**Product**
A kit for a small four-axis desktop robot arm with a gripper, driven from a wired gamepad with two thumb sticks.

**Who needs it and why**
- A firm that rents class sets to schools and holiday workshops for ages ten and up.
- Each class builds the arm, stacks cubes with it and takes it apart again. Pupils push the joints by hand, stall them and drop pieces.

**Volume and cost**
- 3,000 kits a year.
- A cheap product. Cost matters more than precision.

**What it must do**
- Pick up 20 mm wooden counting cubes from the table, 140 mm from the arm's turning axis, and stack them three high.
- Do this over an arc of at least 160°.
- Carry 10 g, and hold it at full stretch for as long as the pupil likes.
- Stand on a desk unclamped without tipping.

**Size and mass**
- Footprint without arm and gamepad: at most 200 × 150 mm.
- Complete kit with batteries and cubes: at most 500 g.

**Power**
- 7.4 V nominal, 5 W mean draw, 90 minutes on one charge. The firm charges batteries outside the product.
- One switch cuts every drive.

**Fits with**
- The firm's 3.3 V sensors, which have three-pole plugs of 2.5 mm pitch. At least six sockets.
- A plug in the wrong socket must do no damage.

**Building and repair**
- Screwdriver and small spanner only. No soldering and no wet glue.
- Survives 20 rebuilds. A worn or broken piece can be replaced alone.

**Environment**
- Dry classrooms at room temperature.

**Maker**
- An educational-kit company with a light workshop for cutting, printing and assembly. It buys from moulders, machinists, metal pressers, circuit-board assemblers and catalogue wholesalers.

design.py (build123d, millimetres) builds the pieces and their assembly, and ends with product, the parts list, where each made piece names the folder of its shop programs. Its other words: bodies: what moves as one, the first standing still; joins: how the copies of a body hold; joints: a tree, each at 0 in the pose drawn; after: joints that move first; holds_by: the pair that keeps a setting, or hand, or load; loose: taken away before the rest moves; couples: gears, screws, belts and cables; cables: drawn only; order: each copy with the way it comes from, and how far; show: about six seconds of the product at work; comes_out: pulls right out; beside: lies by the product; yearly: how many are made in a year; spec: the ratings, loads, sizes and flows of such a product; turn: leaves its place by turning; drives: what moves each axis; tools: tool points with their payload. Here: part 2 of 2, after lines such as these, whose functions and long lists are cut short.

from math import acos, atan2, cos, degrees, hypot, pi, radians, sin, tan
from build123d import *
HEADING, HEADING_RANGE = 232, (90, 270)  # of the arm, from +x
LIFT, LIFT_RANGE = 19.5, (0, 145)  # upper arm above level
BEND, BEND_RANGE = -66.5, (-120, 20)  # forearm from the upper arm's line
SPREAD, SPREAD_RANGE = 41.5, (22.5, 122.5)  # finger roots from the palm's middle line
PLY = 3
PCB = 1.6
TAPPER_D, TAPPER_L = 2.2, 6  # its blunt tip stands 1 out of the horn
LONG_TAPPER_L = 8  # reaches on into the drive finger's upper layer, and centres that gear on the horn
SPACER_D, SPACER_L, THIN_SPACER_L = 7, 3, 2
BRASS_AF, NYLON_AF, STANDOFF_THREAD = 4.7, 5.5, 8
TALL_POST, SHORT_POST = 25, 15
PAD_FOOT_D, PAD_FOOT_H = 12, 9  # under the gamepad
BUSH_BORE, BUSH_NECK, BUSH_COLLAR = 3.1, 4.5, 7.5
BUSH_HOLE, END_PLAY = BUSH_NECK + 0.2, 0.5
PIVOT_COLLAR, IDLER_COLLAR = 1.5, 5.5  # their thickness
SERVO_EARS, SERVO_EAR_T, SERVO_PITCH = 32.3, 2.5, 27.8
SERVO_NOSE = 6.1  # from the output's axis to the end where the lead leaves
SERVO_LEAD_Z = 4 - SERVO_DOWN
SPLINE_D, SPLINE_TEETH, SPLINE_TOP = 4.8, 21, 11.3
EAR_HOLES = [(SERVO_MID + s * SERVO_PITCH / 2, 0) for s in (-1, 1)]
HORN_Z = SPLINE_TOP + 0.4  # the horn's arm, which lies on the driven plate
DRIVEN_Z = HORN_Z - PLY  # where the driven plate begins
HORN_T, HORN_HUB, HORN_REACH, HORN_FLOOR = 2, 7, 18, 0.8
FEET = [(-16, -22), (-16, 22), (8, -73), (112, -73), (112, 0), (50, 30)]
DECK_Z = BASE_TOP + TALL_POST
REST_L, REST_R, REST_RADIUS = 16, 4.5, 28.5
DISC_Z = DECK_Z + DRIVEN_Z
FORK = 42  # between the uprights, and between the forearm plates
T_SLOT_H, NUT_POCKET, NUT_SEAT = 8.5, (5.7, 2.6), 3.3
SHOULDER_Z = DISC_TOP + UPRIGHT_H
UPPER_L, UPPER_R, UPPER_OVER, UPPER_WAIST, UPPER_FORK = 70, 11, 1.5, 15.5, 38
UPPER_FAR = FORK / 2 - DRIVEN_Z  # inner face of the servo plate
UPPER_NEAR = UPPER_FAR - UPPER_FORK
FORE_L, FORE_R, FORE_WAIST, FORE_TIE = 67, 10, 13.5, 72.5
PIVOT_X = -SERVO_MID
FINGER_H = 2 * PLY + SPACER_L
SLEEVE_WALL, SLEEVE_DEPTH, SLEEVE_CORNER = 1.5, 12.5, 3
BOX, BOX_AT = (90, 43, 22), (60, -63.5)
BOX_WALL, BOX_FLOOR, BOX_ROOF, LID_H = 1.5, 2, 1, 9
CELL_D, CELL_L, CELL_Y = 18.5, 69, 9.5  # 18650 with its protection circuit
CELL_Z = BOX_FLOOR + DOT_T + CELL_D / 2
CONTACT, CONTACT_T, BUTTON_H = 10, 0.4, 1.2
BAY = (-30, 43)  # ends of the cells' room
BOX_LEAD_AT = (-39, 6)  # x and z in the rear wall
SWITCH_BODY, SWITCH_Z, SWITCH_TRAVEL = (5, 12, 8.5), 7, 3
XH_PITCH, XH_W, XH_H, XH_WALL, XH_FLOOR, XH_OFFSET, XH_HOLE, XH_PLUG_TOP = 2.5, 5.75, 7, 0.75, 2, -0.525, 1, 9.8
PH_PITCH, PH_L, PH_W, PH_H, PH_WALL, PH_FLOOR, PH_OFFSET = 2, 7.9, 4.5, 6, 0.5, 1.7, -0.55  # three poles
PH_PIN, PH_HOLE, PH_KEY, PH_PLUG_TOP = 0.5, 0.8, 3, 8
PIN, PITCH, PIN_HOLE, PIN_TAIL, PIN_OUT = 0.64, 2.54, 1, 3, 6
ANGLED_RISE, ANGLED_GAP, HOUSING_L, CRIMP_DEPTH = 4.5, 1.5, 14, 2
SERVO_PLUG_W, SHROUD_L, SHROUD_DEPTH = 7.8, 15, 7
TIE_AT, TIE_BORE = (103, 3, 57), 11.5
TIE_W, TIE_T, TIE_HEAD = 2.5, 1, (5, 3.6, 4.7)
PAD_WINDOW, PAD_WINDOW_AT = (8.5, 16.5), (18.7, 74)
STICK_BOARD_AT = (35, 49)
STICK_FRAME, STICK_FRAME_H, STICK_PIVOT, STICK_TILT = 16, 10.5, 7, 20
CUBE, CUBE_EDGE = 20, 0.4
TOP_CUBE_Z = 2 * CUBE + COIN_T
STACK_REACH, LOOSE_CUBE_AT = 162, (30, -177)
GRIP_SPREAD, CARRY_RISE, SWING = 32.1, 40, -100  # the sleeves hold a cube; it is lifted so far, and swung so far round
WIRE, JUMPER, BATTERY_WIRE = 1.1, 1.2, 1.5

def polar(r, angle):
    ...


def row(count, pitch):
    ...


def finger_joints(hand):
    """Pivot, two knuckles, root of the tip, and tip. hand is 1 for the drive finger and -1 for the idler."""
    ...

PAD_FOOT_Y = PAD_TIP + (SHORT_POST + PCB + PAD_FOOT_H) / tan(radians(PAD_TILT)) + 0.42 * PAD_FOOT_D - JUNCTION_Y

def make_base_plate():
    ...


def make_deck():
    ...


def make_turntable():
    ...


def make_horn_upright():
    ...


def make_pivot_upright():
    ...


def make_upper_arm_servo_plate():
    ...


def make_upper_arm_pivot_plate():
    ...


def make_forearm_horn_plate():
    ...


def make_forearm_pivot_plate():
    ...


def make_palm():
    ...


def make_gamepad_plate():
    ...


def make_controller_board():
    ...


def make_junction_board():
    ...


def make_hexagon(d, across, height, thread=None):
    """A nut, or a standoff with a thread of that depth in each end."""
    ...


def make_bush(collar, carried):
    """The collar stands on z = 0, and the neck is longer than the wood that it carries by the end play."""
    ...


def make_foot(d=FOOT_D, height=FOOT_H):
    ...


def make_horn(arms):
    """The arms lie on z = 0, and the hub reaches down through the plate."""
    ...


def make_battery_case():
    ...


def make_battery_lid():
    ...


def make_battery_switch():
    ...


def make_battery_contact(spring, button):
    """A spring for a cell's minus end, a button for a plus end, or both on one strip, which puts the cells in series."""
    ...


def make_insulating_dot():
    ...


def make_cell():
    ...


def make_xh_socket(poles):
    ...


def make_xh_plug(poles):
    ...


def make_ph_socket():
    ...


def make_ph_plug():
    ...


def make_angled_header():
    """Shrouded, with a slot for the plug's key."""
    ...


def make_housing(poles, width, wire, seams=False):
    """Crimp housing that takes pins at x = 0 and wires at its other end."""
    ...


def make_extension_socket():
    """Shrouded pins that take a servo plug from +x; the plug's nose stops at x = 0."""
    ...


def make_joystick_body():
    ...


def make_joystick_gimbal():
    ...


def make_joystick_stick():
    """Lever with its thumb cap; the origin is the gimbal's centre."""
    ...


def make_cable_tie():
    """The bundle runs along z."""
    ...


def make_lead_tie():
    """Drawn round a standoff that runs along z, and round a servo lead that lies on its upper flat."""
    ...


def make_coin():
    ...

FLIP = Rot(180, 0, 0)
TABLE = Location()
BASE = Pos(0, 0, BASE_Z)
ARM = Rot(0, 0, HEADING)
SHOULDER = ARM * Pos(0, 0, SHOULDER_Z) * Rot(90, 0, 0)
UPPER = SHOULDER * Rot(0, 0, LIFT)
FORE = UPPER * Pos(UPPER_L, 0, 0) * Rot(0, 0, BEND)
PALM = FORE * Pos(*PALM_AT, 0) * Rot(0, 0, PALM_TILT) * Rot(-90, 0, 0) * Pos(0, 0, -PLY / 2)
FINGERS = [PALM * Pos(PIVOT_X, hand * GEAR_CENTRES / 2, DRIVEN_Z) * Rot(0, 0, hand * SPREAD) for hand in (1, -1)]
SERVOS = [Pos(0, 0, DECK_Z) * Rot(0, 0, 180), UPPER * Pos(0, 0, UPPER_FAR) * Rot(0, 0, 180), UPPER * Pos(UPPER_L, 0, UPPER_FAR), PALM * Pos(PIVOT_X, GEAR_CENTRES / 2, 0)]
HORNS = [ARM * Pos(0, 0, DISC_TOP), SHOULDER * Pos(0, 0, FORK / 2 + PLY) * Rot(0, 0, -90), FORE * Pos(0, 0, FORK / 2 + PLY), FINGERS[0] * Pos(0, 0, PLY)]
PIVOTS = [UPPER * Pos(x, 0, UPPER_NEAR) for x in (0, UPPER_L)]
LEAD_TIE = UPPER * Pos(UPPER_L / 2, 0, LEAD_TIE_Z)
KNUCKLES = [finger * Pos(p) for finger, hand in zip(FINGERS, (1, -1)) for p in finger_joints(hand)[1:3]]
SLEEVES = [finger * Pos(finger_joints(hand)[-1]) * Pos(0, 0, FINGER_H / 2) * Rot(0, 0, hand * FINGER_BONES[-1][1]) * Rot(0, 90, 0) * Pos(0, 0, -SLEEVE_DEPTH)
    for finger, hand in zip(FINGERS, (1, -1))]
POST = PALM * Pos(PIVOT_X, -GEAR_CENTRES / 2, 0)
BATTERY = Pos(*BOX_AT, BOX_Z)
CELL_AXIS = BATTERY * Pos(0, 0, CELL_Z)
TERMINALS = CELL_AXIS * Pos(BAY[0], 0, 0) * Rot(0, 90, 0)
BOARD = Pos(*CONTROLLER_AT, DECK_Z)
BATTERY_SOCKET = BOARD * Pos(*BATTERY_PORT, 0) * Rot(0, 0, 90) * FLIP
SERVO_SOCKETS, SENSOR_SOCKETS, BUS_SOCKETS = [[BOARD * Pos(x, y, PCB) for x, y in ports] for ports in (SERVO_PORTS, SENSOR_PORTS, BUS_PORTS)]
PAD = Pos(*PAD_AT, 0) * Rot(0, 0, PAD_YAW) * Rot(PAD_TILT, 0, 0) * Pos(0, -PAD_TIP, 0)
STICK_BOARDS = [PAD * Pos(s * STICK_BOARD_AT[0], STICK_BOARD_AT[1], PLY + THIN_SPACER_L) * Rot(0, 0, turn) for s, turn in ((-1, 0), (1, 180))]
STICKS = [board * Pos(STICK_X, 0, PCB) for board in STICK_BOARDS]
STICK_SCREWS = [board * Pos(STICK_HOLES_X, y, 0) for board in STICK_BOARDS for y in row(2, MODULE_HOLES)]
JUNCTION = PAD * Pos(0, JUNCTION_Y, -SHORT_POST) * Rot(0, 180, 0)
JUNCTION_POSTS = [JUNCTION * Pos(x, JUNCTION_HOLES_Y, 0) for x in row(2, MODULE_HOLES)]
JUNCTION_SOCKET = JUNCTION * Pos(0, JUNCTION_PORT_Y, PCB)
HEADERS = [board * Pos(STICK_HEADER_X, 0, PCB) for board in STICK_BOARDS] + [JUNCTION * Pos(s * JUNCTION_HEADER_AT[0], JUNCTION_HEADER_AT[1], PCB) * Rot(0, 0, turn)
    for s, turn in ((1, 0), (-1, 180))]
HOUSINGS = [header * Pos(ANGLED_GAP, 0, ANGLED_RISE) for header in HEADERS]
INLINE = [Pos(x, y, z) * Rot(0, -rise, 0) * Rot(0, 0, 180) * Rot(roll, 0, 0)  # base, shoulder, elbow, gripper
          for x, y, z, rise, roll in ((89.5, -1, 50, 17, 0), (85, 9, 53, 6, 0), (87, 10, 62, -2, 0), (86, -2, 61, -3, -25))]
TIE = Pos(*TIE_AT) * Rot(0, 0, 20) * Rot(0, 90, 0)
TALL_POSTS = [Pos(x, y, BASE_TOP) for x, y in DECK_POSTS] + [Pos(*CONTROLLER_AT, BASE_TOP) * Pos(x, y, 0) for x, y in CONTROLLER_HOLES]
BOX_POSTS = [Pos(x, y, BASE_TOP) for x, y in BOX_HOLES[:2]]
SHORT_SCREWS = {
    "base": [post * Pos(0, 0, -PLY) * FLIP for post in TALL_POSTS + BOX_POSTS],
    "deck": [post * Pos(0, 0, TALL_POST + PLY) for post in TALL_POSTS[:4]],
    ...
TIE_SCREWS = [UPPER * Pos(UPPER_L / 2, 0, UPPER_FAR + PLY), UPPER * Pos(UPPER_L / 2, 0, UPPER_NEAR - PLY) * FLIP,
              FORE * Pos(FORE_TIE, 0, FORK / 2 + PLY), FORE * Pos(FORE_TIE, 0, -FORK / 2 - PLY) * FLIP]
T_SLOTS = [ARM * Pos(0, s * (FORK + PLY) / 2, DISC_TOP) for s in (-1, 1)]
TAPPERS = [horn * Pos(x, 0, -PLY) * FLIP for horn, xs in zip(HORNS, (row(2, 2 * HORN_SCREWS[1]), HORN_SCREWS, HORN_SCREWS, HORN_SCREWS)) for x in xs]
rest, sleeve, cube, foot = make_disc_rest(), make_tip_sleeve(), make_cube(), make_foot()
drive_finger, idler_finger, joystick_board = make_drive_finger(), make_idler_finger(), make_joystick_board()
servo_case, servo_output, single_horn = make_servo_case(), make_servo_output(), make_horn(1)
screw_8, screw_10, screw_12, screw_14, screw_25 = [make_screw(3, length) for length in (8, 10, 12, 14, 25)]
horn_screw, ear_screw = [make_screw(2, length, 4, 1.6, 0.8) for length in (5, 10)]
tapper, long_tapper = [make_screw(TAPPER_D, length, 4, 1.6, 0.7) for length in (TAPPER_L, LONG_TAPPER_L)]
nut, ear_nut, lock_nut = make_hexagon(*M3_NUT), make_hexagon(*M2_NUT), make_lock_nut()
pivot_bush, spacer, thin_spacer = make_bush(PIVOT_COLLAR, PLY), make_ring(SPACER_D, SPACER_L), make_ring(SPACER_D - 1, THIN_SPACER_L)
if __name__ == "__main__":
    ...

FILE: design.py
    tall_post, short_post = [make_hexagon(3, BRASS_AF, length, STANDOFF_THREAD) for length in (TALL_POST, SHORT_POST)]
    dot, cell = make_insulating_dot(), make_cell()
    socket_3, socket_4, plug_4 = make_xh_socket(3), make_xh_socket(4), make_xh_plug(4)
    servo_socket, plug_3 = make_ph_socket(), make_ph_plug()
    header, jumper_housing = make_angled_header(), make_housing(5, 5 * PITCH, JUMPER + 0.1, seams=True)
    servo_plug, extension_socket = make_housing(3, SERVO_PLUG_W, WIRE + 0.1), make_extension_socket()
    stick_body, gimbal, stick = make_joystick_body(), make_joystick_gimbal(), make_joystick_stick()
    assembly = Compound(children=[
        BASE * make_base_plate(),  # Base plate-1
        *[BASE * Pos(x, y, 0) * foot for x, y in FEET],  # Foot
        *[place * Rot(0, 0, 20) * tall_post for place in TALL_POSTS],  # Standoff 25
        *[place * Rot(0, 0, 20) * short_post for place in BOX_POSTS],  # Standoff 15
        Pos(0, 0, DECK_Z) * make_deck(),  # Deck-1
        *[Rot(0, 0, 45 + 90 * k) * Pos(0, REST_RADIUS + PLY / 2, DECK_Z + PLY) * Rot(90, 0, 0) * rest for k in range(4)],  # Disc rest
        ARM * Pos(0, 0, DISC_Z) * make_turntable(),  # Turntable-1
        SHOULDER * Pos(0, 0, FORK / 2) * make_horn_upright(),  # Horn upright-1
        SHOULDER * Pos(0, 0, -FORK / 2 - PLY) * make_pivot_upright(),  # Pivot upright-1
        UPPER * Pos(0, 0, UPPER_FAR) * make_upper_arm_servo_plate(),  # Upper arm servo plate-1
        UPPER * Pos(0, 0, UPPER_NEAR - PLY) * make_upper_arm_pivot_plate(),  # Upper arm pivot plate-1
        UPPER * Pos(UPPER_L / 2, 0, UPPER_NEAR) * make_hexagon(3, NYLON_AF, UPPER_FORK, STANDOFF_THREAD),  # Upper arm tie-1
        FORE * Pos(0, 0, FORK / 2) * make_forearm_horn_plate(),  # Forearm horn plate-1
        FORE * Pos(0, 0, -FORK / 2 - PLY) * make_forearm_pivot_plate(),  # Forearm pivot plate-1
        FORE * Pos(FORE_TIE, 0, -FORK / 2) * make_hexagon(3, NYLON_AF, FORK, STANDOFF_THREAD),  # Forearm tie-1
        PALM * make_palm(),  # Palm-1
        *[FINGERS[0] * Pos(0, 0, z) * drive_finger for z in (0, PLY + SPACER_L)],  # Drive finger
        *[FINGERS[1] * Pos(0, 0, z) * idler_finger for z in (0, PLY + SPACER_L)],  # Idler finger
        *[place * sleeve for place in SLEEVES],  # Tip sleeve
        *[place * servo_case for place in SERVOS],  # Servo case
        *[place * Pos(0, 0, -HORN_Z) * servo_output for place in HORNS],  # Servo output
        HORNS[0] * make_horn(2),  # Double horn-1
        *[place * single_horn for place in HORNS[1:]],  # Single horn
        *[place * Pos(0, 0, SPLINE_TOP + HORN_FLOOR - HORN_Z) * horn_screw for place in HORNS],  # Screw M2x5
        *[place * tapper for place in TAPPERS[:-2]],  # Tapping screw
        *[place * long_tapper for place in TAPPERS[-2:]],  # Long tapping screw
        *[servo * Pos(x, y, PLY) * ear_screw for servo in SERVOS for x, y in EAR_HOLES],  # Screw M2x10
        *[servo * Pos(x, y, -SERVO_EAR_T) * FLIP * ear_nut for servo in SERVOS for x, y in EAR_HOLES],  # Nut M2
        *[place * screw_8 for places in SHORT_SCREWS.values() for place in places],  # Screw M3x8
        *[place * Pos(0, 0, -PLY) * FLIP * screw_10 for place in T_SLOTS],  # Screw M3x10
        *[place * Pos(0, 0, PCB) * screw_10 for place in STICK_SCREWS],  # Screw M3x10
        *[place * screw_10 for place in TIE_SCREWS],  # Screw M3x10
        *[place * Pos(0, 0, FINGER_H) * screw_12 for place in KNUCKLES],  # Screw M3x12
        *[place * Pos(0, 0, -PLY) * FLIP * screw_14 for place in PIVOTS],  # Screw M3x14
        POST * Pos(0, 0, PLY + IDLER_COLLAR + FINGER_H + END_PLAY) * screw_25,  # Screw M3x25-1
        *[place * Pos(0, 0, NUT_SEAT) * Rot(0, 0, 30) * nut for place in T_SLOTS],  # Nut M3
        *[place * FLIP * nut for place in KNUCKLES],  # Nut M3
        *[place * Pos(0, 0, -THIN_SPACER_L - PLY) * FLIP * nut for place in STICK_SCREWS],  # Nut M3
        *[place * Pos(0, 0, PIVOT_COLLAR + PLY + END_PLAY) * lock_nut for place in PIVOTS],  # Lock nut
        POST * FLIP * lock_nut,  # Lock nut
        *[place * pivot_bush for place in PIVOTS],  # Pivot bush
        POST * Pos(0, 0, PLY) * make_bush(IDLER_COLLAR, FINGER_H),  # Idler bush-1
        *[place * Pos(0, 0, PLY) * spacer for place in KNUCKLES],  # Spacer
        BATTERY * make_battery_case(),  # Battery case-1
        BATTERY * make_battery_lid(),  # Battery lid-1
        BATTERY * Pos(4 - BOX[0] / 2, SWITCH_TRAVEL / 2, SWITCH_Z) * make_battery_switch(),  # Battery switch-1
        TERMINALS * make_battery_contact(spring=True, button=False),  # Battery spring-1
        TERMINALS * make_battery_contact(spring=False, button=True),  # Battery button-1
        CELL_AXIS * Pos(BAY[1], 0, 0) * Rot(0, 0, 180) * Rot(0, 90, 0) * make_battery_contact(spring=True, button=True),  # Battery bridge-1
        *[CELL_AXIS * Pos(sum(BAY) / 2, 0, 0) * Rot(0, 0, turn) * Pos((BAY[1] - BAY[0]) / 2 - BUTTON_H - CELL_L, -CELL_Y, 0) * Rot(0, 90, 0) * cell for turn in (0, 180)],  # Cell
        *[post * Pos(0, 0, SHORT_POST + BOX_FLOOR) * dot for post in BOX_POSTS],  # Insulating dot
        BOARD * make_controller_board(),  # Controller board-1
        BATTERY_SOCKET * make_xh_socket(2),  # Socket 2-pole-1
        BATTERY_SOCKET * make_xh_plug(2),  # Plug 2-pole-1
        *[place * socket_3 for place in SENSOR_SOCKETS],  # Socket 3-pole
        *[place * servo_socket for place in SERVO_SOCKETS],  # Servo socket
        *[place * plug_3 for place in SERVO_SOCKETS],  # Plug 3-pole
        *[place * socket_4 for place in BUS_SOCKETS + [JUNCTION_SOCKET]],  # Socket 4-pole
        *[place * plug_4 for place in (BUS_SOCKETS[0], JUNCTION_SOCKET)],  # Plug 4-pole
        *[place * servo_plug for place in INLINE],  # Servo plug
        *[place * extension_socket for place in INLINE],  # Extension socket
        TIE * make_cable_tie(),  # Cable tie-1
        LEAD_TIE * make_lead_tie(),  # Lead tie-1
        PAD * make_gamepad_plate(),  # Gamepad plate-1
        *[place * joystick_board for place in STICK_BOARDS],  # Joystick board
        *[place * Pos(0, 0, -THIN_SPACER_L) * thin_spacer for place in STICK_SCREWS],  # Board spacer
        *[place * stick_body for place in STICKS],  # Joystick body
        *[place * Pos(0, 0, STICK_PIVOT) * gimbal for place in STICKS],  # Joystick gimbal
        *[place * Pos(0, 0, STICK_PIVOT) * stick for place in STICKS],  # Joystick stick
        JUNCTION * make_junction_board(),  # Junction board-1
        *[place * FLIP * short_post for place in JUNCTION_POSTS],  # Standoff 15
        JUNCTION * Pos(0, PAD_FOOT_Y, PCB) * FLIP * make_foot(PAD_FOOT_D, PAD_FOOT_H),  # Pad foot-1
        *[place * header for place in HEADERS],  # Angled header
        *[place * jumper_housing for place in HOUSINGS],  # Jumper housing
        ARM * Pos(STACK_REACH, 0, 0) * cube,  # Red cube-1
        ARM * Pos(STACK_REACH, 0, CUBE) * cube,  # Blue cube-1
        ARM * Pos(STACK_REACH, 0, 2 * CUBE) * make_coin(),  # Cube disc-1
        ARM * Pos(STACK_REACH, 0, TOP_CUBE_Z) * cube,  # Green cube-1
        Pos(*LOOSE_CUBE_AT, 0) * ARM * cube,  # Yellow cube-1
    ])


# Pieces, cables, order of assembly and joints

def copies(piece, *numbers):
    return [f"{piece}-{n}" for n in numbers]


def span(piece, first, last):
    return copies(piece, *range(first, last + 1))


def short_screws(*uses):
    order = [use for use, places in SHORT_SCREWS.items() for _ in places]
    return [f"Screw M3x8-{n}" for n, use in enumerate(order, 1) if use in uses]


def at(frame, x=0, y=0, z=0):
    return (frame * Pos(x, y, z)).position


def way(frame, x, y, z):
    return at(frame, x, y, z) - at(frame)


def made(folder, material, finish, **more):
    return {"folder": folder, "material": material, "finish": finish, **more}


def bought(name, material, finish, grams, **more):
    return {"bought": name, "material": material, "finish": finish, "grams": grams, **more}


def thread(male, d, z0, z1):
    return {"male": male, "d": d, "pitch": {2: 0.4, 3: 0.5}[d], "from": [0, 0, z0], "to": [0, 0, z1]}


def wafer_screw(length):
    return bought(f"wafer head screw M3 x {length}, cross recess, nickel-plated", "steel", "nickel", round(0.18 + 0.045 * length, 2), threads=[thread(True, 3, 0, -length)])


def tapping_screw(length):
    return bought(f"thread-forming screw for plastics K22 x {length}, pan head, blunt", "steel", "nickel", round(0.1 + 0.02 * length, 2),
        threads=[{"male": True, "d": TAPPER_D, "pitch": -0.98, "from": [0, 0, 0], "to": [0, 0, -length]}])


def shoulder_bush(collar, carried, grams):
    return bought(f"insulating shoulder bush M3, bore {BUSH_BORE}, neck {BUSH_NECK} x {carried + END_PLAY}, collar {BUSH_COLLAR} x {collar}, nylon",
        "pa6", "natural white nylon", grams)


def standoff(length, across, material, finish, grams):
    ends = [(0, STANDOFF_THREAD), (length, length - STANDOFF_THREAD)] if length > 2 * STANDOFF_THREAD else [(0, length)]
    return bought(f"hexagon standoff M3 x {length}, female-female, {across} across flats, {material}", material, finish, grams,
        threads=[thread(False, 3, *end) for end in ends])


SERVO = "micro servo of the MG90S class, case 22.8 x 12.2 x 22.7, 13 g, metal gears, 4.8 to 6 V, 0.18 N m, 0.8 A at stall"
BATTERY_BOX = "battery holder with lid and switch 2 x 18650, 90 x 43 x 22, 7.4 V"
JOYSTICK = "thumb joystick with cap, 2 x 10 kohm, centring spring and push switch"
YELLOW, BLACK = "#f2b53c paint", "#2a2a2c paint"
PIECES = {
    "Base plate": made("base_plate", "plywood", "plywood"),
    "Deck": made("deck", "plywood", "plywood"),
    "Disc rest": made("disc_rest", "plywood", "plywood"),
    "Turntable": made("turntable", "plywood", BLACK),
    "Horn upright": made("horn_upright", "plywood", "plywood"),
    "Pivot upright": made("pivot_upright", "plywood", YELLOW),
    "Upper arm servo plate": made("upper_arm_servo_plate", "plywood", "plywood"),
    "Upper arm pivot plate": made("upper_arm_pivot_plate", "plywood", YELLOW),
    "Forearm horn plate": made("forearm_horn_plate", "plywood", "plywood"),
    "Forearm pivot plate": made("forearm_pivot_plate", "plywood", YELLOW),
    "Palm": made("palm", "plywood", "plywood"),
    "Drive finger": made("drive_finger", "plywood", BLACK),
    "Idler finger": made("idler_finger", "plywood", BLACK),
    "Gamepad plate": made("gamepad_plate", "plywood", BLACK),
    "Tip sleeve": made("tip_sleeve", "rubber NR", "black rubber"),
    "Controller board": made("controller_board", "FR4", "black plastic"),
    "Joystick board": made("joystick_board", "FR4", "black plastic"),
    "Junction board": made("junction_board", "FR4", "black plastic"),
    **{f"{name} cube": bought(f"painted wooden counting cube 20 mm, {name.lower()}", "beech", f"{colour} paint", 5.5, prop=True)
       for name, colour in (("Red", "#d9202e"), ("Blue", "#1e88e5"), ("Green", "#3f9e48"), ("Yellow", "#f2c81e"))},
    "Cube disc": bought("self-adhesive steel disc 18 x 1, nickel-plated", "steel", "nickel", 2, prop=True),
    "Servo case": bought(SERVO, "pa6, glass-filled", "black plastic", 12.7),
    "Servo output": bought(SERVO, "brass", "brass", 0.7, threads=[thread(False, 2, SPLINE_TOP, SPLINE_TOP - 5)]),
    "Double horn": bought("servo horn, two arms, 21-tooth spline 4.8", "pom", "black plastic", 0.5),
    "Single horn": bought("servo horn, one arm, 21-tooth spline 4.8", "pom", "black plastic", 0.3),
    "Screw M2x5": {"bought": "ISO7045 M2x5"},
    "Screw M2x10": {"bought": "ISO7045 M2x10"},
    "Tapping screw": tapping_screw(TAPPER_L),
    "Long tapping screw": tapping_screw(LONG_TAPPER_L),
    **{f"Screw M3x{length}": wafer_screw(length) for length in (8, 10, 12, 14, 25)},
    "Nut M2": {"bought": "ISO4032 M2"},
    "Nut M3": {"bought": "ISO4032 M3"},
    "Lock nut": {"bought": "ISO10511 M3"},
    "Pivot bush": shoulder_bush(PIVOT_COLLAR, PLY, 0.1),
    "Idler bush": shoulder_bush(IDLER_COLLAR, FINGER_H, 0.32),
    "Foot": {"bought": "FOOT 10x3", "finish": "white rubber"},
    "Spacer": bought("round spacer M3 x 3, bore 3.2, outside 7, nylon", "pa6", "natural white nylon", 0.1),
    "Board spacer": bought("round spacer M3 x 2, bore 3.2, outside 6, nylon", "pa6", "natural white nylon", 0.05),
    "Standoff 25": standoff(TALL_POST, BRASS_AF, "brass", "brass", 3.2),
    "Standoff 15": standoff(SHORT_POST, BRASS_AF, "brass", "brass", 1.7),
    "Upper arm tie": standoff(UPPER_FORK, NYLON_AF, "nylon", "black plastic", 1),
    "Forearm tie": standoff(FORK, NYLON_AF, "nylon", "black plastic", 1.1),
    "Battery case": bought(BATTERY_BOX, "ABS", "#38383a plastic", 17),
    "Battery lid": bought(BATTERY_BOX, "ABS", "#38383a plastic", 9),
    "Battery switch": bought(BATTERY_BOX, "ABS", "black plastic", 0.1),
    **{f"Battery {part}": bought(BATTERY_BOX, "steel", "nickel", grams) for part, grams in (("spring", 0.5), ("button", 0.4), ("bridge", 1))},
    "Insulating dot": bought("self-adhesive insulating dot 8 x 0.2, fish paper", "card", "#3f6b5a paint", 0.01),
    "Cell": bought("protected lithium-ion cell 18650, 3.7 V 2600 mAh, 18.5 x 69, cuts off at 2.5 V and 5 A", "steel", "#3a6fc4 plastic", 47),
    **{f"Socket {n}-pole": bought(f"JST XH board socket, {n} poles, upright, 3 A", "pa66", "white plastic", 0.1 * n) for n in (2, 3, 4)},
    **{f"Plug {n}-pole": bought(f"JST XH keyed plug, {n} poles, crimped on its lead, 3 A", "pa66", "white plastic", 0.1 * n) for n in (2, 4)},
    "Servo socket": bought("JST PH board socket, 3 poles, upright, 2 A", "pa66", "white plastic", 0.2),
    "Plug 3-pole": bought("JST PH keyed plug, 3 poles, crimped on its lead, 2 A", "pa66", "white plastic", 0.2),
    "Servo plug": bought("servo lead plug with side key, 3 poles, 2.54 mm pitch, 3 A", "pa66", "black plastic", 0.4),
    "Extension socket": bought("servo extension lead socket with key slot, 3 poles, 2.54 mm pitch, 3 A", "pa66", "black plastic", 0.6),
    "Cable tie": bought("releasable cable tie 2.5 x 100 with thumb latch, nylon, 80 N", "pa66", "natural white nylon", 0.3, flexible=True),
    "Lead tie": bought("releasable cable tie 2.5 x 100 with thumb latch, nylon, 80 N", "pa66", "natural white nylon", 0.15, flexible=True),
    "Joystick body": bought(JOYSTICK, "steel and pom", "#45464a plastic", 6.5),
    "Joystick gimbal": bought(JOYSTICK, "pom", "white plastic", 0.5),
    "Joystick stick": bought(JOYSTICK, "ABS", "#38383a plastic", 3),
    "Pad foot": bought("self-adhesive rubber foot 12 x 9", "rubber NR", "black rubber", 1),
    "Angled header": bought("shrouded pin header 1x5 with key slot, 2.54 mm pitch, angled", "pbt and brass", "#2f7fd0 plastic", 0.8),
    "Jumper housing": bought("jumper lead plug with side key, 5 poles, 2.54 mm pitch", "pa66", "black plastic", 0.7),
}


def lead(finishes, d, across, points, start, end, end_across=None):
    """Wires side by side through points (body, place). They leave along start, spread along across, and arrive along end."""
    spots = [Vector(place) for _, place in points]
    steps = [b - a for a, b in zip(spots, spots[1:])]
    ways = [Vector(start), *[a.normalized() * b.length + b.normalized() * a.length for a, b in zip(steps, steps[1:])], Vector(end)]
    ways, sides = [w.normalized() for w in ways], [Vector(across).normalized() * d]
    for before, now in zip(ways, ways[1:]):
        bisector = (before + now).normalized()
        sides.append(sides[-1] - bisector * (2 * sides[-1].dot(bisector)))
    last = Vector(end_across) if end_across else sides[-1]
    twist = degrees(atan2(sides[-1].cross(last).dot(ways[-1]), sides[-1].dot(last)))
    sides = [side.rotate(Axis((0, 0, 0), w), twist * k / len(steps)) for k, (side, w) in enumerate(zip(sides, ways))]
    sides[0], sides[-1] = Vector(across), last
    for k, pitch in ((1, sides[0].length), (-2, last.length)):  # the wires fan out toward each plug
        sides[k] *= (d + pitch) / (2 * d)
    return [{"d": d, "finish": finish, "through": [[body, spot + side * offset, w] for (body, _), spot, side, w in zip(points, spots, sides, ways)]}
            for finish, offset in zip(finishes, row(len(finishes), 1))]


def on(body, frame, *places):
    return [(body, at(frame, *place)) for place in places]


SERVO_WIRES = ("#6b4a35 plastic", "#d8232a plastic", "#f59a1b plastic")  # ground, 5 V, pulse
BATTERY_WIRES = ("#d8232a plastic", "black plastic")  # plus, minus
# Ahead of its tie, the gripper's lead lies in an open bight between the upper-arm plates, which gives the elbow its slack
ELBOW_BIGHT = [(67, -7, -13.5), (57, -4.5, -17.5), (51.5, 2, -15), (49.5, 4.5, -7), (46.5, 4.5, 0), (41, 4, 1.5), (36.5, 3.5, -3)]
# Behind the shoulder it hangs in a free bight, which reaches round the uprights at the far end of the base's range
BASE_BIGHT = [(39.5, -19, 68.5), (43, -33, 68), (46, -49, 68.5), (51, -62, 69), (59, -64, 68), (63.5, -51, 65.5), (65, -32, 62.5), (65, -14, 60.5), (67, -4.5, 60.5)]
JUMPER_WIRES = ("#d8232a plastic", "black plastic", "#2a56b0 plastic", "white plastic", "#c9c9c9 plastic")  # 3.3 V, ground, x, y, switch


def servo_lead(k, body, points):
    servo, plug = SERVOS[k], INLINE[k]
    points = on(body, servo, (SERVO_NOSE - 1, 0, SERVO_LEAD_Z)) + points + on("frame", plug, (HOUSING_L - CRIMP_DEPTH, 0, 0))
    return lead(SERVO_WIRES, WIRE, way(servo, 0, WIRE, 0), points, way(servo, 1, 0, 0), way(plug, -1, 0, 0), way(plug, 0, PITCH, 0))


def gripper_lead(ahead, behind):
    """In two runs, which meet where it lies flat under its tie."""
    servo, plug = SERVOS[3], INLINE[3]
    entry, held, leaving = on("upper arm", LEAD_TIE, *[(0, (NYLON_AF + WIRE) / 2, z) for z in (7, TIE_W, -TIE_W / 2)])
    along, flat = way(LEAD_TIE, 0, 0, -1), way(LEAD_TIE, WIRE, 0, 0)
    first = lead(SERVO_WIRES, WIRE, way(servo, 0, WIRE, 0), on("forearm", servo, (SERVO_NOSE - 1, 0, SERVO_LEAD_Z)) + ahead + [entry, held], way(servo, 1, 0, 0), along, flat)
    second = lead(SERVO_WIRES, WIRE, flat, [leaving] + behind + on("frame", plug, (HOUSING_L - CRIMP_DEPTH, 0, 0)), along, way(plug, -1, 0, 0), way(plug, 0, PITCH, 0))
    return [{**wire, "through": wire["through"] + rest["through"]} for wire, rest in zip(first, second)]


def extension_lead(k, port, in_tie, *places):
    socket, plug = INLINE[k], SERVO_SOCKETS[port]
    points = on("frame", socket, (SHROUD_DEPTH - SHROUD_L + CRIMP_DEPTH, 0, 0)) + on("frame", TIE, polar(TIE_BORE / 2 - WIRE, in_tie)) + on("frame", TABLE, *places)
    points += on("frame", plug, (0, 0, PH_PLUG_TOP - CRIMP_DEPTH))
    return lead(SERVO_WIRES, WIRE, way(socket, 0, PITCH, 0), points, way(socket, -1, 0, 0), (0, 0, -1), (PH_PITCH, 0, 0))


def jumpers(side):
    """From a joystick's header through the window on its side, and across under the plate to the junction board."""
    top, under, s = HOUSINGS[side], HOUSINGS[3 - side], 2 * side - 1
    depth, wires = 1.2 * s - 6.8, []
    for finish, pin in zip(JUMPER_WIRES, row(5, PITCH)):
        y = -s * pin
        window = PAD_WINDOW_AT[1] + 0.6 * y
        places = [(0, STICK_BOARD_AT[1] + y + 3.5, 12.5 + 0.25 * y + 0.7 * s), (1.5 + 0.3 * y, 65 + 0.4 * y, 13.6 + 0.1 * y + 0.7 * s), (10.5, window - 1, 10.5),
                  (PAD_WINDOW_AT[0] - 0.5, window, PLY / 2), (26 + 0.3 * y, window - 6, depth), (28 + 0.55 * y, 55, depth), (17, 44 + 0.6 * y, depth),
                  (0, 41 + 0.6 * y, depth), (-17, 37 + 0.6 * y, depth), (0.4 * y - 35, 39 + 0.2 * y, -13), (0.4 * y - 35, 50.5 - 0.85 * y, -20)]
        points = on("frame", top, (HOUSING_L - CRIMP_DEPTH, pin, 0)) + on("frame", PAD, *[(s * a, b, c) for a, b, c in places])
        points += on("frame", under, (HOUSING_L - CRIMP_DEPTH, pin, 0))
        wires += lead([finish], JUMPER, (0, 0, 1), points, way(top, 1, 0, 0), way(under, -1, 0, 0))
    return wires


def battery_leads():
    """Plus runs from the button through the switch to the plug, and minus from the spring to the plug."""
    inside = lambda finish, places, start, end: lead([finish], BATTERY_WIRE, (0, 0, 1), on("frame", BATTERY, *places), start, end)[0]
    points = on("frame", BATTERY, (BOX_LEAD_AT[0], BOX[1] / 2 - BOX_WALL, BOX_LEAD_AT[1]))
    points += on("frame", TABLE, (24, -33, 26.5), (36, -24, 24), (47, -9, 19), (54, -2, 15.5), (62.5, 0, 16))
    points += on("frame", BATTERY_SOCKET, (0, 0, XH_PLUG_TOP - CRIMP_DEPTH))
    plus, minus = lead(BATTERY_WIRES, BATTERY_WIRE, (BATTERY_WIRE, 0, 0), points, (0, 1, 0), (0, 0, 1), way(BATTERY_SOCKET, -XH_PITCH, 0, 0))
    link = inside(BATTERY_WIRES[0], [(BAY[0], CELL_Y, CELL_Z), (-36, 9, 14), (-39.5, 5, 17), (-41.5, -2, 15.5), (-41.5, -4.5, SWITCH_BODY[2] + BOX_FLOOR)], (-1, 0, 0), (0, 0, -1))
    plus["through"].insert(0, ["frame", at(BATTERY, -41, SWITCH_BODY[1] / 2, BOX_LEAD_AT[1]), Vector(0, 1, 0)])
    minus["through"][:0] = inside(BATTERY_WIRES[1], [(BAY[0], -CELL_Y, CELL_Z), (-37.5, -3.5, 11), (-36.5, 8, 7.5)], (-1, 0, 0), (0, 1, -0.2))["through"]
    return [link, plus, minus]


# Supply rails
#   7.4 V, 2.6 A with all servos stalled and 3 A at the lowest working voltage of 6.4: two protected 18650 cells in series, which are charged outside;
#     the box's switch (the only stop: it cuts every drive), the battery lead and a 4 A fuse on the controller. The USB socket carries data only, through a TVS array
#   5 V, 4 A: the controller's step-down converter, for the servos alone, which stall at 4 x 0.8 = 3.2 A; it keeps 5 V down to 5.5 V at its inlet. IO2 switches it on
#   3.3 V, 0.5 A: a second converter, straight from the cells, for the ESP32, the sensor sockets and the gamepad
# Base, shoulder, elbow and gripper servo: each has its bridge and potentiometer inside, and takes 5 V and a pulse from IO16 to IO19 by its own lead and an extension lead, whose 2 A plug bears its 0.8 A
# IO39 reads the servos' current: at a stall the program backs the last move off, which also sets the grip, and switches the rail off if the stall lasts a second
# IO36 reads the cells: at 6.4 V the program lowers the arm and switches the rail off
# Joysticks: two potentiometers and a switch each, by five jumpers to the junction board, which reports by I2C over the flat cable
# The shoulder's and the elbow's lead slide through their holes and pay out their loops as the base turns. A lead's points ride on the nearest link
CABLES = [
    *servo_lead(0, "frame", on("frame", TABLE, (-11, -4.5, 16), (-9, -12, 14), (2, -15, 13), (22, -14, 16), (40, -13, 25.5), (53, -9.5, 35), (67, -5.5, 44))),
    *servo_lead(1, "upper arm", on("upper arm", UPPER, (-12, -2, -1)) + on("turntable", ARM, (-14, -3, 68), (-12, -9, 57), (-3, -13, 48), (0, -13, DISC_Z + 2))
                + on("frame", TABLE, (-2, 15.5, DECK_Z + 1), (5, 17.5, 22), (14, 17, 11), (30, 17, 9), (44, 22, 10), (45, 32, 14), (35, 31, 20), (34, 19, 26),
                    (50, 13, 36), (63, 10, 44))),
    *servo_lead(2, "upper arm", on("upper arm", UPPER, (81, 0, -6), (79.5, 0, -12), (66, -1, -12), (50, -4, -12), (35, -5.5, -12), (12, -3, -12))
                + on("turntable", ARM, (1, 12.5, 72), (2, 13, 53), (0, 13, DISC_Z + 2))
                + on("frame", TABLE, (1.5, -15.5, DECK_Z + 2), (4, -18, 24), (14, -17, 19), (34, -6, 20), (47, 12, 26.5), (56, 18, 44), (51.5, 19, 58),
                    (41.5, 18, 63), (36, 16, 57), (43, 14, 49.5), (56, 12, 48), (66, 10.5, 57))),
    *gripper_lead(on("forearm", PALM, (16.5, 14.6, -9.7), (11.5, 18.8, -5), (-4, 18.8, -9)) + on("forearm", FORE, (28, -4, -18), (12, -4, -15))
                + on("upper arm", UPPER, *ELBOW_BIGHT),
                on("upper arm", UPPER, (33, 6.5, -22.3), (27, 10.3, -25), (17, 10, -31), (5, 4, -34)) + on("turntable", ARM, (-11, 35.5, 75)) + on("frame", TABLE, *BASE_BIGHT)),
    *extension_lead(0, 1, -30, (118, 5, 58), (130, 8, 66), (140, 12, 68), (141, 19, 69), (130, 24, 64), (112, 25, 54), (98, 25, 54), (91.5, 24.5, 50)),
    *extension_lead(1, 3, 60, (112, 9, 59), (124, 10, 65), (129, 17, 65), (123, 23, 58), (111, 24.5, 53), (103.5, 24.5, 50)),
    *extension_lead(2, 0, 140, (112, 6.5, 64.5), (122, 8, 71), (128, 14, 70), (123, 19, 61), (109, 18, 52), (98, 17, 53.5), (91.5, 17, 50)),
    *extension_lead(3, 2, 220, (112, 1.5, 65), (121, 2, 73), (128, 5, 72), (127, 10, 63), (117, 15, 55), (104, 17, 51)),
    *battery_leads(),
    *lead(["black plastic"] * 4, 1.4, (XH_PITCH, 0, 0), on("frame", BUS_SOCKETS[0], (0, 0, XH_PLUG_TOP - CRIMP_DEPTH))
          + on("frame", TABLE, (107, -6, 52), (118, -10, 59), (132, -14, 65.5), (149, -20, 69.5), (166, -30, 74), (177, -42, 86), (184, -47, 100), (186.5, -51, 111),
              (181.5, -58, 115), (176, -64, 109), (169, -70, 88), (161, -75, 66), (157.5, -71, 44), (157.5, -64, 24), (157, -69, 13.5))
          + on("frame", JUNCTION_SOCKET, (0, 0, XH_PLUG_TOP - CRIMP_DEPTH)), (0, 0, 1), way(JUNCTION, 0, 0, -1), way(JUNCTION, XH_PITCH, 0, 0)),
    *jumpers(0),
    *jumpers(1),
]


def put(what, frame=TABLE, side=(0, 0, 1), travel=30):
    return {"put": [what] if isinstance(what, str) else what, "from": way(frame, *side), "travel": travel}


def group(name, *steps):
    return {"group": name, "steps": list(steps)}


BELOW = (0, 0, -1)


def fit_servo(k):
    ears = (2 * k + 1, 2 * k + 2)
    return [put([f"Servo case-{k + 1}", f"Servo output-{k + 1}"], SERVOS[k], BELOW), put(copies("Screw M2x10", *ears), SERVOS[k]),
        put(copies("Nut M2", *ears), SERVOS[k], BELOW)]


def plug_in(k):
    return [group(f"lead {k + 1}", put(f"Extension socket-{k + 1}"), put(f"Servo plug-{k + 1}", INLINE[k], (1, 0, 0))), put(f"@lead {k + 1}")]


def horn_screws(k):
    return copies("Tapping screw", 2 * k + 1, 2 * k + 2) if k < 3 else copies("Long tapping screw", 1, 2)


def fit_horn(k):
    return [put(f"Single horn-{k}" if k else "Double horn-1", HORNS[k]), put(horn_screws(k), HORNS[k], BELOW)]


def close_finger(k, top):
    knuckles = (2 * k + 1, 2 * k + 2)
    return [put(copies("Spacer", *knuckles), PALM), put(top, PALM), put(copies("Screw M3x12", *knuckles), PALM),
            put(copies("Nut M3", 2 * k + 3, 2 * k + 4), PALM, BELOW), put(f"Tip sleeve-{k + 1}", SLEEVES[k])]


def close_pivot(k):
    """The screw is driven from outside, while a spanner holds the nut."""
    return [put(f"Screw M3x14-{k + 1}", UPPER, BELOW), put(f"Lock nut-{k + 1}", UPPER, travel=7)]


def fit_joystick(k):
    n = k + 1
    return [group(f"joystick {n}", put(f"Joystick board-{n}", PAD), put([f"Joystick {part}-{n}" for part in ("body", "gimbal", "stick")], PAD),
        put(f"Angled header-{n}", PAD), put(f"Jumper housing-{n}", HOUSINGS[k], (1, 0, 0))),
            put(copies("Board spacer", 2 * n - 1, 2 * n), PAD), put(f"@joystick {n}", PAD), put(copies("Screw M3x10", 2 * n + 1, 2 * n + 2), PAD),
                put(copies("Nut M3", 2 * n + 5, 2 * n + 6), PAD, BELOW)]


CONTACTS = ["Battery spring-1", "Battery button-1", "Battery bridge-1"]
OFF_SPLINE = SPLINE_TOP - DRIVEN_Z + 0.7
# Controller and cells come first, so that each servo is plugged in and held at its link's angle while the horn goes on the nearest tooth.
# That is within 8.6 degrees, which the program stores as a trim; shoulder, elbow and gripper have 17 or more to spare at each end of the servo's 180.
# The double horn fits either way round, which halves the error, and the base's 180 degrees simply lie that much to one side. The fingers are meshed tip to tip.
ORDER = [
    put("Base plate-1"), put(span("Foot", 1, len(FEET)), side=BELOW), put(span("Standoff 25", 1, 8) + span("Standoff 15", 1, 2)), put(short_screws("base"), side=BELOW),
    group("controller", put("Controller board-1"), put(span("Servo socket", 1, 4) + span("Socket 3-pole", 1, 8) + span("Socket 4-pole", 1, 4)), put("Socket 2-pole-1", side=BELOW)),
    put("@controller"), put(short_screws("controller")),
    put(["Battery case-1", "Battery switch-1", *CONTACTS]), put(short_screws("battery")), put(span("Insulating dot", 1, 2)),
        put(span("Cell", 1, 2)), put("Battery lid-1", side=(1, 0, 0), travel=BOX[0] + 5),
    put("Plug 2-pole-1", side=BELOW, travel=10), put([*span("Plug 3-pole", 1, 4), "Plug 4-pole-1"]),

    group("deck", put("Deck-1"), *fit_servo(0), put(span("Disc rest", 1, 4))),
    put("@deck"), put(short_screws("deck")),
    group("horn upright", put("Horn upright-1"), *fit_horn(1)),
    group("turntable", put("Turntable-1"), *fit_horn(0), put("@horn upright"), put("Pivot upright-1"), put("Nut M3-1", ARM, (0, -1, 0)),
        put("Nut M3-2", ARM, (0, 1, 0)), put(span("Screw M3x10", 1, 2), side=BELOW)),
    *plug_in(0), put("@turntable"), put("Screw M2x5-1"), put("Pivot bush-1", UPPER, BELOW),
    group("upper arm", put("Upper arm servo plate-1"), *fit_servo(1), *fit_servo(2), put("Upper arm tie-1", UPPER, BELOW), put("Screw M3x10-7", UPPER),
          put("Upper arm pivot plate-1", UPPER, BELOW), put("Screw M3x10-8", UPPER, BELOW)),
    *plug_in(1), {"put": ["@upper arm"], "path": [way(UPPER, 0, 0, -OFF_SPLINE), way(UPPER, 0, 50, 0)]}, put("Screw M2x5-2", UPPER), *close_pivot(0),
    group("drive finger", put("Drive finger-1"), *fit_horn(3), *close_finger(0, "Drive finger-2")),
    group("idler finger", put("Idler finger-1"), *close_finger(1, "Idler finger-2"), put("Idler bush-1", PALM, BELOW), put("Screw M3x25-1", PALM)),
    *plug_in(2), *plug_in(3),
    group("gripper", put("Palm-1"), *fit_servo(3), put("@drive finger", PALM), put("Screw M2x5-4", PALM), put("@idler finger", PALM), put("Lock nut-3", PALM, BELOW)),
    group("forearm", put("Forearm horn plate-1"), *fit_horn(2), put("Forearm tie-1", FORE, BELOW), put("Screw M3x10-9", FORE), put("@gripper", FORE, BELOW, 60),
          put("Forearm pivot plate-1", FORE, BELOW), put("Screw M3x10-10", FORE, BELOW), put("Pivot bush-2", FORE, BELOW)),
    {"put": ["@forearm"], "path": [way(FORE, 0, 0, OFF_SPLINE), way(UPPER, 50, 0, 0)]}, put("Screw M2x5-3", FORE), *close_pivot(1),
    {"put": ["Lead tie-1"], "in_place": "tied"}, {"put": ["Cable tie-1"], "in_place": "tied"},
    group("junction", put("Junction board-1"), put(["Socket 4-pole-5", *span("Angled header", 3, 4)], JUNCTION), put("Pad foot-1", JUNCTION), put("Plug 4-pole-2", JUNCTION),
          *[put(f"Jumper housing-{k + 1}", HOUSINGS[k], (1, 0, 0)) for k in (2, 3)], put(span("Standoff 15", 3, 4), PAD), put(short_screws("junction"), JUNCTION)),
    group("gamepad", put("Gamepad plate-1"), *fit_joystick(0), *fit_joystick(1), put("@junction", JUNCTION), put(short_screws("pad"), PAD)),
    put("@gamepad", side=(0, -1, 1), travel=60),
    put(["Red cube-1", "Yellow cube-1"]), put("Blue cube-1"), put("Cube disc-1"), put("Green cube-1"),
]


def hinge(name, on_body, moves, frame, limits, drawn, axis=(0, 0, 1)):
    return {"name": name, "type": "hinge", "on": on_body, "moves": moves, "at": at(frame), "axis": way(frame, *axis), "range": [limit - drawn for limit in limits]}


SIDES = ("left", "right")


def stick_joints(k):
    """A thumb tilts the stick, and the unit's own spring centres it."""
    side, centre, limits = SIDES[k], STICKS[k] * Pos(0, 0, STICK_PIVOT), (-STICK_TILT, STICK_TILT)
    return [{**hinge(f"{side} stick y", "frame", f"{side} gimbal", centre, limits, 0, (1, 0, 0)), "holds_by": "hand"},
            {**hinge(f"{side} stick x", f"{side} gimbal", f"{side} stick", centre, limits, 0, (0, 1, 0)), "holds_by": "hand"}]


def servo_parts(k):
    return [f"Servo case-{k + 1}", *copies("Screw M2x10", 2 * k + 1, 2 * k + 2), *copies("Nut M2", 2 * k + 1, 2 * k + 2)]


def horn_parts(k):
    return [f"Servo output-{k + 1}", f"Single horn-{k}" if k else "Double horn-1", f"Screw M2x5-{k + 1}", *horn_screws(k)]


def pivot_parts(k):
    return [f"Screw M3x14-{k + 1}", f"Lock nut-{k + 1}", f"Pivot bush-{k + 1}"]


def reach(rise):
    tip = at(FORE.inverse() * PALM, PIVOT_X + finger_joints(1)[-1].rotate(Axis.Z, GRIP_SPREAD).X, 0, DRIVEN_Z + FINGER_H / 2)
    goal = Vector(STACK_REACH, TOP_CUBE_Z + CUBE / 2 + rise - SHOULDER_Z)
    corner = lambda a, b, opposite: degrees(acos((a * a + b * b - opposite**2) / (2 * a * b)))
    lift = degrees(atan2(goal.Y, goal.X)) + corner(UPPER_L, goal.length, tip.length)
    bend = corner(UPPER_L, tip.length, goal.length) - 180 - degrees(atan2(tip.Y, tip.X))
    return {"shoulder": round(lift - LIFT, 1), "elbow": round(bend - BEND, 1)}


def carry(heading, to_heading, rise, to_rise):
    """Grips the top cube, lifts it, swings round, sets it down and lets go."""
    side, levels = 15 if to_heading > heading else -15, (-TOP_CUBE_Z, -CUBE, 0, CUBE, CARRY_RISE)
    lifting = lambda height, stick: {"move": {**reach(height), "top cube.slide": height, "left stick y": stick, "right stick y": stick, "left stick x": 0,
        "right stick x": 0}, "seconds": 0.15, "steady": True}
    return [{"move": {"gripper": GRIP_SPREAD - SPREAD, "right stick x": 15, "left stick y": 0, "right stick y": 0}, "seconds": 0.3},
            *[lifting(height, -15) for height in levels if height > rise],
            {"move": {"base": to_heading, "top cube.turn": to_heading, "left stick x": side, "left stick y": 0, "right stick y": 0}, "seconds": 0.8},
            *[lifting(height, 15) for height in levels[-2::-1] if height >= to_rise],
            {"move": {"gripper": 20, "right stick x": -15, "left stick y": 0, "right stick y": 0}, "seconds": 0.3}]


product = {
    "name": "Four-axis plywood desktop arm with gamepad",
    "yearly": 3000,
    "pieces": PIECES,
    "bodies": {
        "frame": ["Base plate-1"],
        "turntable": ["Turntable-1", "Horn upright-1", "Pivot upright-1", *horn_parts(0), *horn_parts(1), *span("Screw M3x10", 1, 2), *span("Nut M3", 1, 2)],
        "upper arm": ["Upper arm servo plate-1", "Upper arm pivot plate-1", "Upper arm tie-1", *span("Screw M3x10", 7, 8), *servo_parts(1),
            *servo_parts(2), *pivot_parts(0), *pivot_parts(1), "Lead tie-1"],
        "forearm": ["Forearm horn plate-1", "Forearm pivot plate-1", "Forearm tie-1", "Palm-1", *span("Screw M3x10", 9, 10), *horn_parts(2),
            *servo_parts(3), "Screw M3x25-1", "Idler bush-1", "Lock nut-3"],
        "drive finger": [*span("Drive finger", 1, 2), *horn_parts(3), *span("Spacer", 1, 2), *span("Screw M3x12", 1, 2), *span("Nut M3", 3, 4), "Tip sleeve-1"],
        "idler finger": [*span("Idler finger", 1, 2), *span("Spacer", 3, 4), *span("Screw M3x12", 3, 4), *span("Nut M3", 5, 6), "Tip sleeve-2"],
        **{f"{side} {part}": [f"Joystick {part}-{n}"] for n, side in enumerate(SIDES, 1) for part in ("gimbal", "stick")},
        "battery lid": ["Battery lid-1"],
        "switch": ["Battery switch-1"],
        "top cube": ["Green cube-1"],
    },
    "joins": [
        ["Blue cube-1", "Red cube-1", "rests"], ["Cube disc-1", "Blue cube-1", "glue"],
        ["Lead tie-1", "Upper arm tie-1", "tie"],
        *[[foot, "Base plate-1", "glue"] for foot in span("Foot", 1, len(FEET))],
        *[[contact, "Battery case-1", "press"] for contact in CONTACTS],  # barbed into their slots
        *[[dot, "Battery case-1", "glue"] for dot in span("Insulating dot", 1, 2)],
        ["Tip sleeve-1", "Drive finger-1", "press"], ["Tip sleeve-2", "Idler finger-1", "press"],
        *[[socket, "Controller board-1", "solder"] for socket in ["Socket 2-pole-1", *span("Servo socket", 1, 4), *span("Socket 3-pole", 1, 8), *span("Socket 4-pole", 1, 4)]],
        *[[part, "Junction board-1", "solder"] for part in ["Socket 4-pole-5", *span("Angled header", 3, 4)]],
        ["Pad foot-1", "Junction board-1", "glue"],
        *[[f"{part}-{n}", f"Joystick board-{n}", "solder"] for part in ("Joystick body", "Angled header") for n in (1, 2)],
        # Plugs hold by their contact springs and friction ramps
        ["Plug 2-pole-1", "Socket 2-pole-1", "press"], ["Plug 4-pole-1", "Socket 4-pole-1", "press"], ["Plug 4-pole-2", "Socket 4-pole-5", "press"],
        *[[f"{plug}-{n}", f"{socket}-{n}", "press"] for plug, socket in (("Plug 3-pole", "Servo socket"), ("Servo plug", "Extension socket"),
            ("Jumper housing", "Angled header")) for n in (1, 2, 3, 4)],
    ],
    "joints": [
        hinge("base", "frame", "turntable", HORNS[0], HEADING_RANGE, HEADING),
        hinge("shoulder", "turntable", "upper arm", UPPER, LIFT_RANGE, LIFT),
        hinge("elbow", "upper arm", "forearm", FORE, BEND_RANGE, BEND),
        hinge("gripper", "forearm", "drive finger", FINGERS[0], SPREAD_RANGE, SPREAD),
        hinge("idler", "forearm", "idler finger", FINGERS[1], [-limit for limit in SPREAD_RANGE[::-1]], -SPREAD),
        *stick_joints(0),
        *stick_joints(1),
        # The lid clicks shut on the box's own catch
        {"name": "battery lid", "type": "slide", "on": "frame", "moves": "battery lid", "at": at(BATTERY, z=BOX[2]), "axis": [1, 0, 0], "range": [0, BOX[0]],
            "comes_out": True},
        {"name": "switch", "type": "slide", "on": "frame", "moves": "switch", "at": at(BATTERY, -BOX[0] / 2, 0, SWITCH_Z), "axis": [0, -1, 0],
            "range": [0, SWITCH_TRAVEL], "holds_by": ["Battery case-1", "Battery switch-1"]},
        {"name": "top cube", "type": "turn-slide", "on": "frame", "moves": "top cube", "at": [0, 0, TOP_CUBE_Z], "axis": [0, 0, 1],
            "range": {"slide": [-TOP_CUBE_Z, CARRY_RISE], "turn": [SWING, 0]}, "after": {"shoulder": 45, "top cube.turn": SWING}, "loose": True},
    ],
    "couples": [{"follows": "idler", "drive": "gripper", "ratio": -1, "between": ["Idler finger-1", "Drive finger-1"]}],
    # Peak is the servo's stall torque and speed its unloaded speed; rated is taken as a third of stall.
    "drives": [{"joint": joint, "by": [f"Servo case-{n}", f"Servo output-{n}"], "rated": 0.06, "peak": 0.18, "speed": 600, "brake": False}
               for n, joint in enumerate(("base", "shoulder", "elbow", "gripper"), 1)],
    "tools": [{"on": "Palm-1", "at": (at(SLEEVES[0], z=SLEEVE_DEPTH / 2) + at(SLEEVES[1], z=SLEEVE_DEPTH / 2)) / 2, "payload_kg": 0.01}],
    "cables": CABLES,
    "order": ORDER,
    "beside": ["Red cube-1", "Blue cube-1", "Cube disc-1", "Green cube-1", "Yellow cube-1"],
    "show": [
        {"move": {**reach(0), "left stick y": -15}, "seconds": 0.4},
        *carry(0, SWING, 0, -TOP_CUBE_Z),
        {"move": {"shoulder": 65, "elbow": 55, "right stick x": 0, "left stick y": -15, "right stick y": -15}, "seconds": 0.6},
        {"move": {**reach(-TOP_CUBE_Z), "left stick y": 15, "right stick y": 15}, "seconds": 0.6},
        *carry(SWING, 0, -TOP_CUBE_Z, 0),
        {"move": {"shoulder": 0, "elbow": 0, "gripper": 0, "right stick x": 0}, "seconds": 0.4},
    ],
    "spec": {"grams": 440, "volts": 7.4, "watts": 5},
}
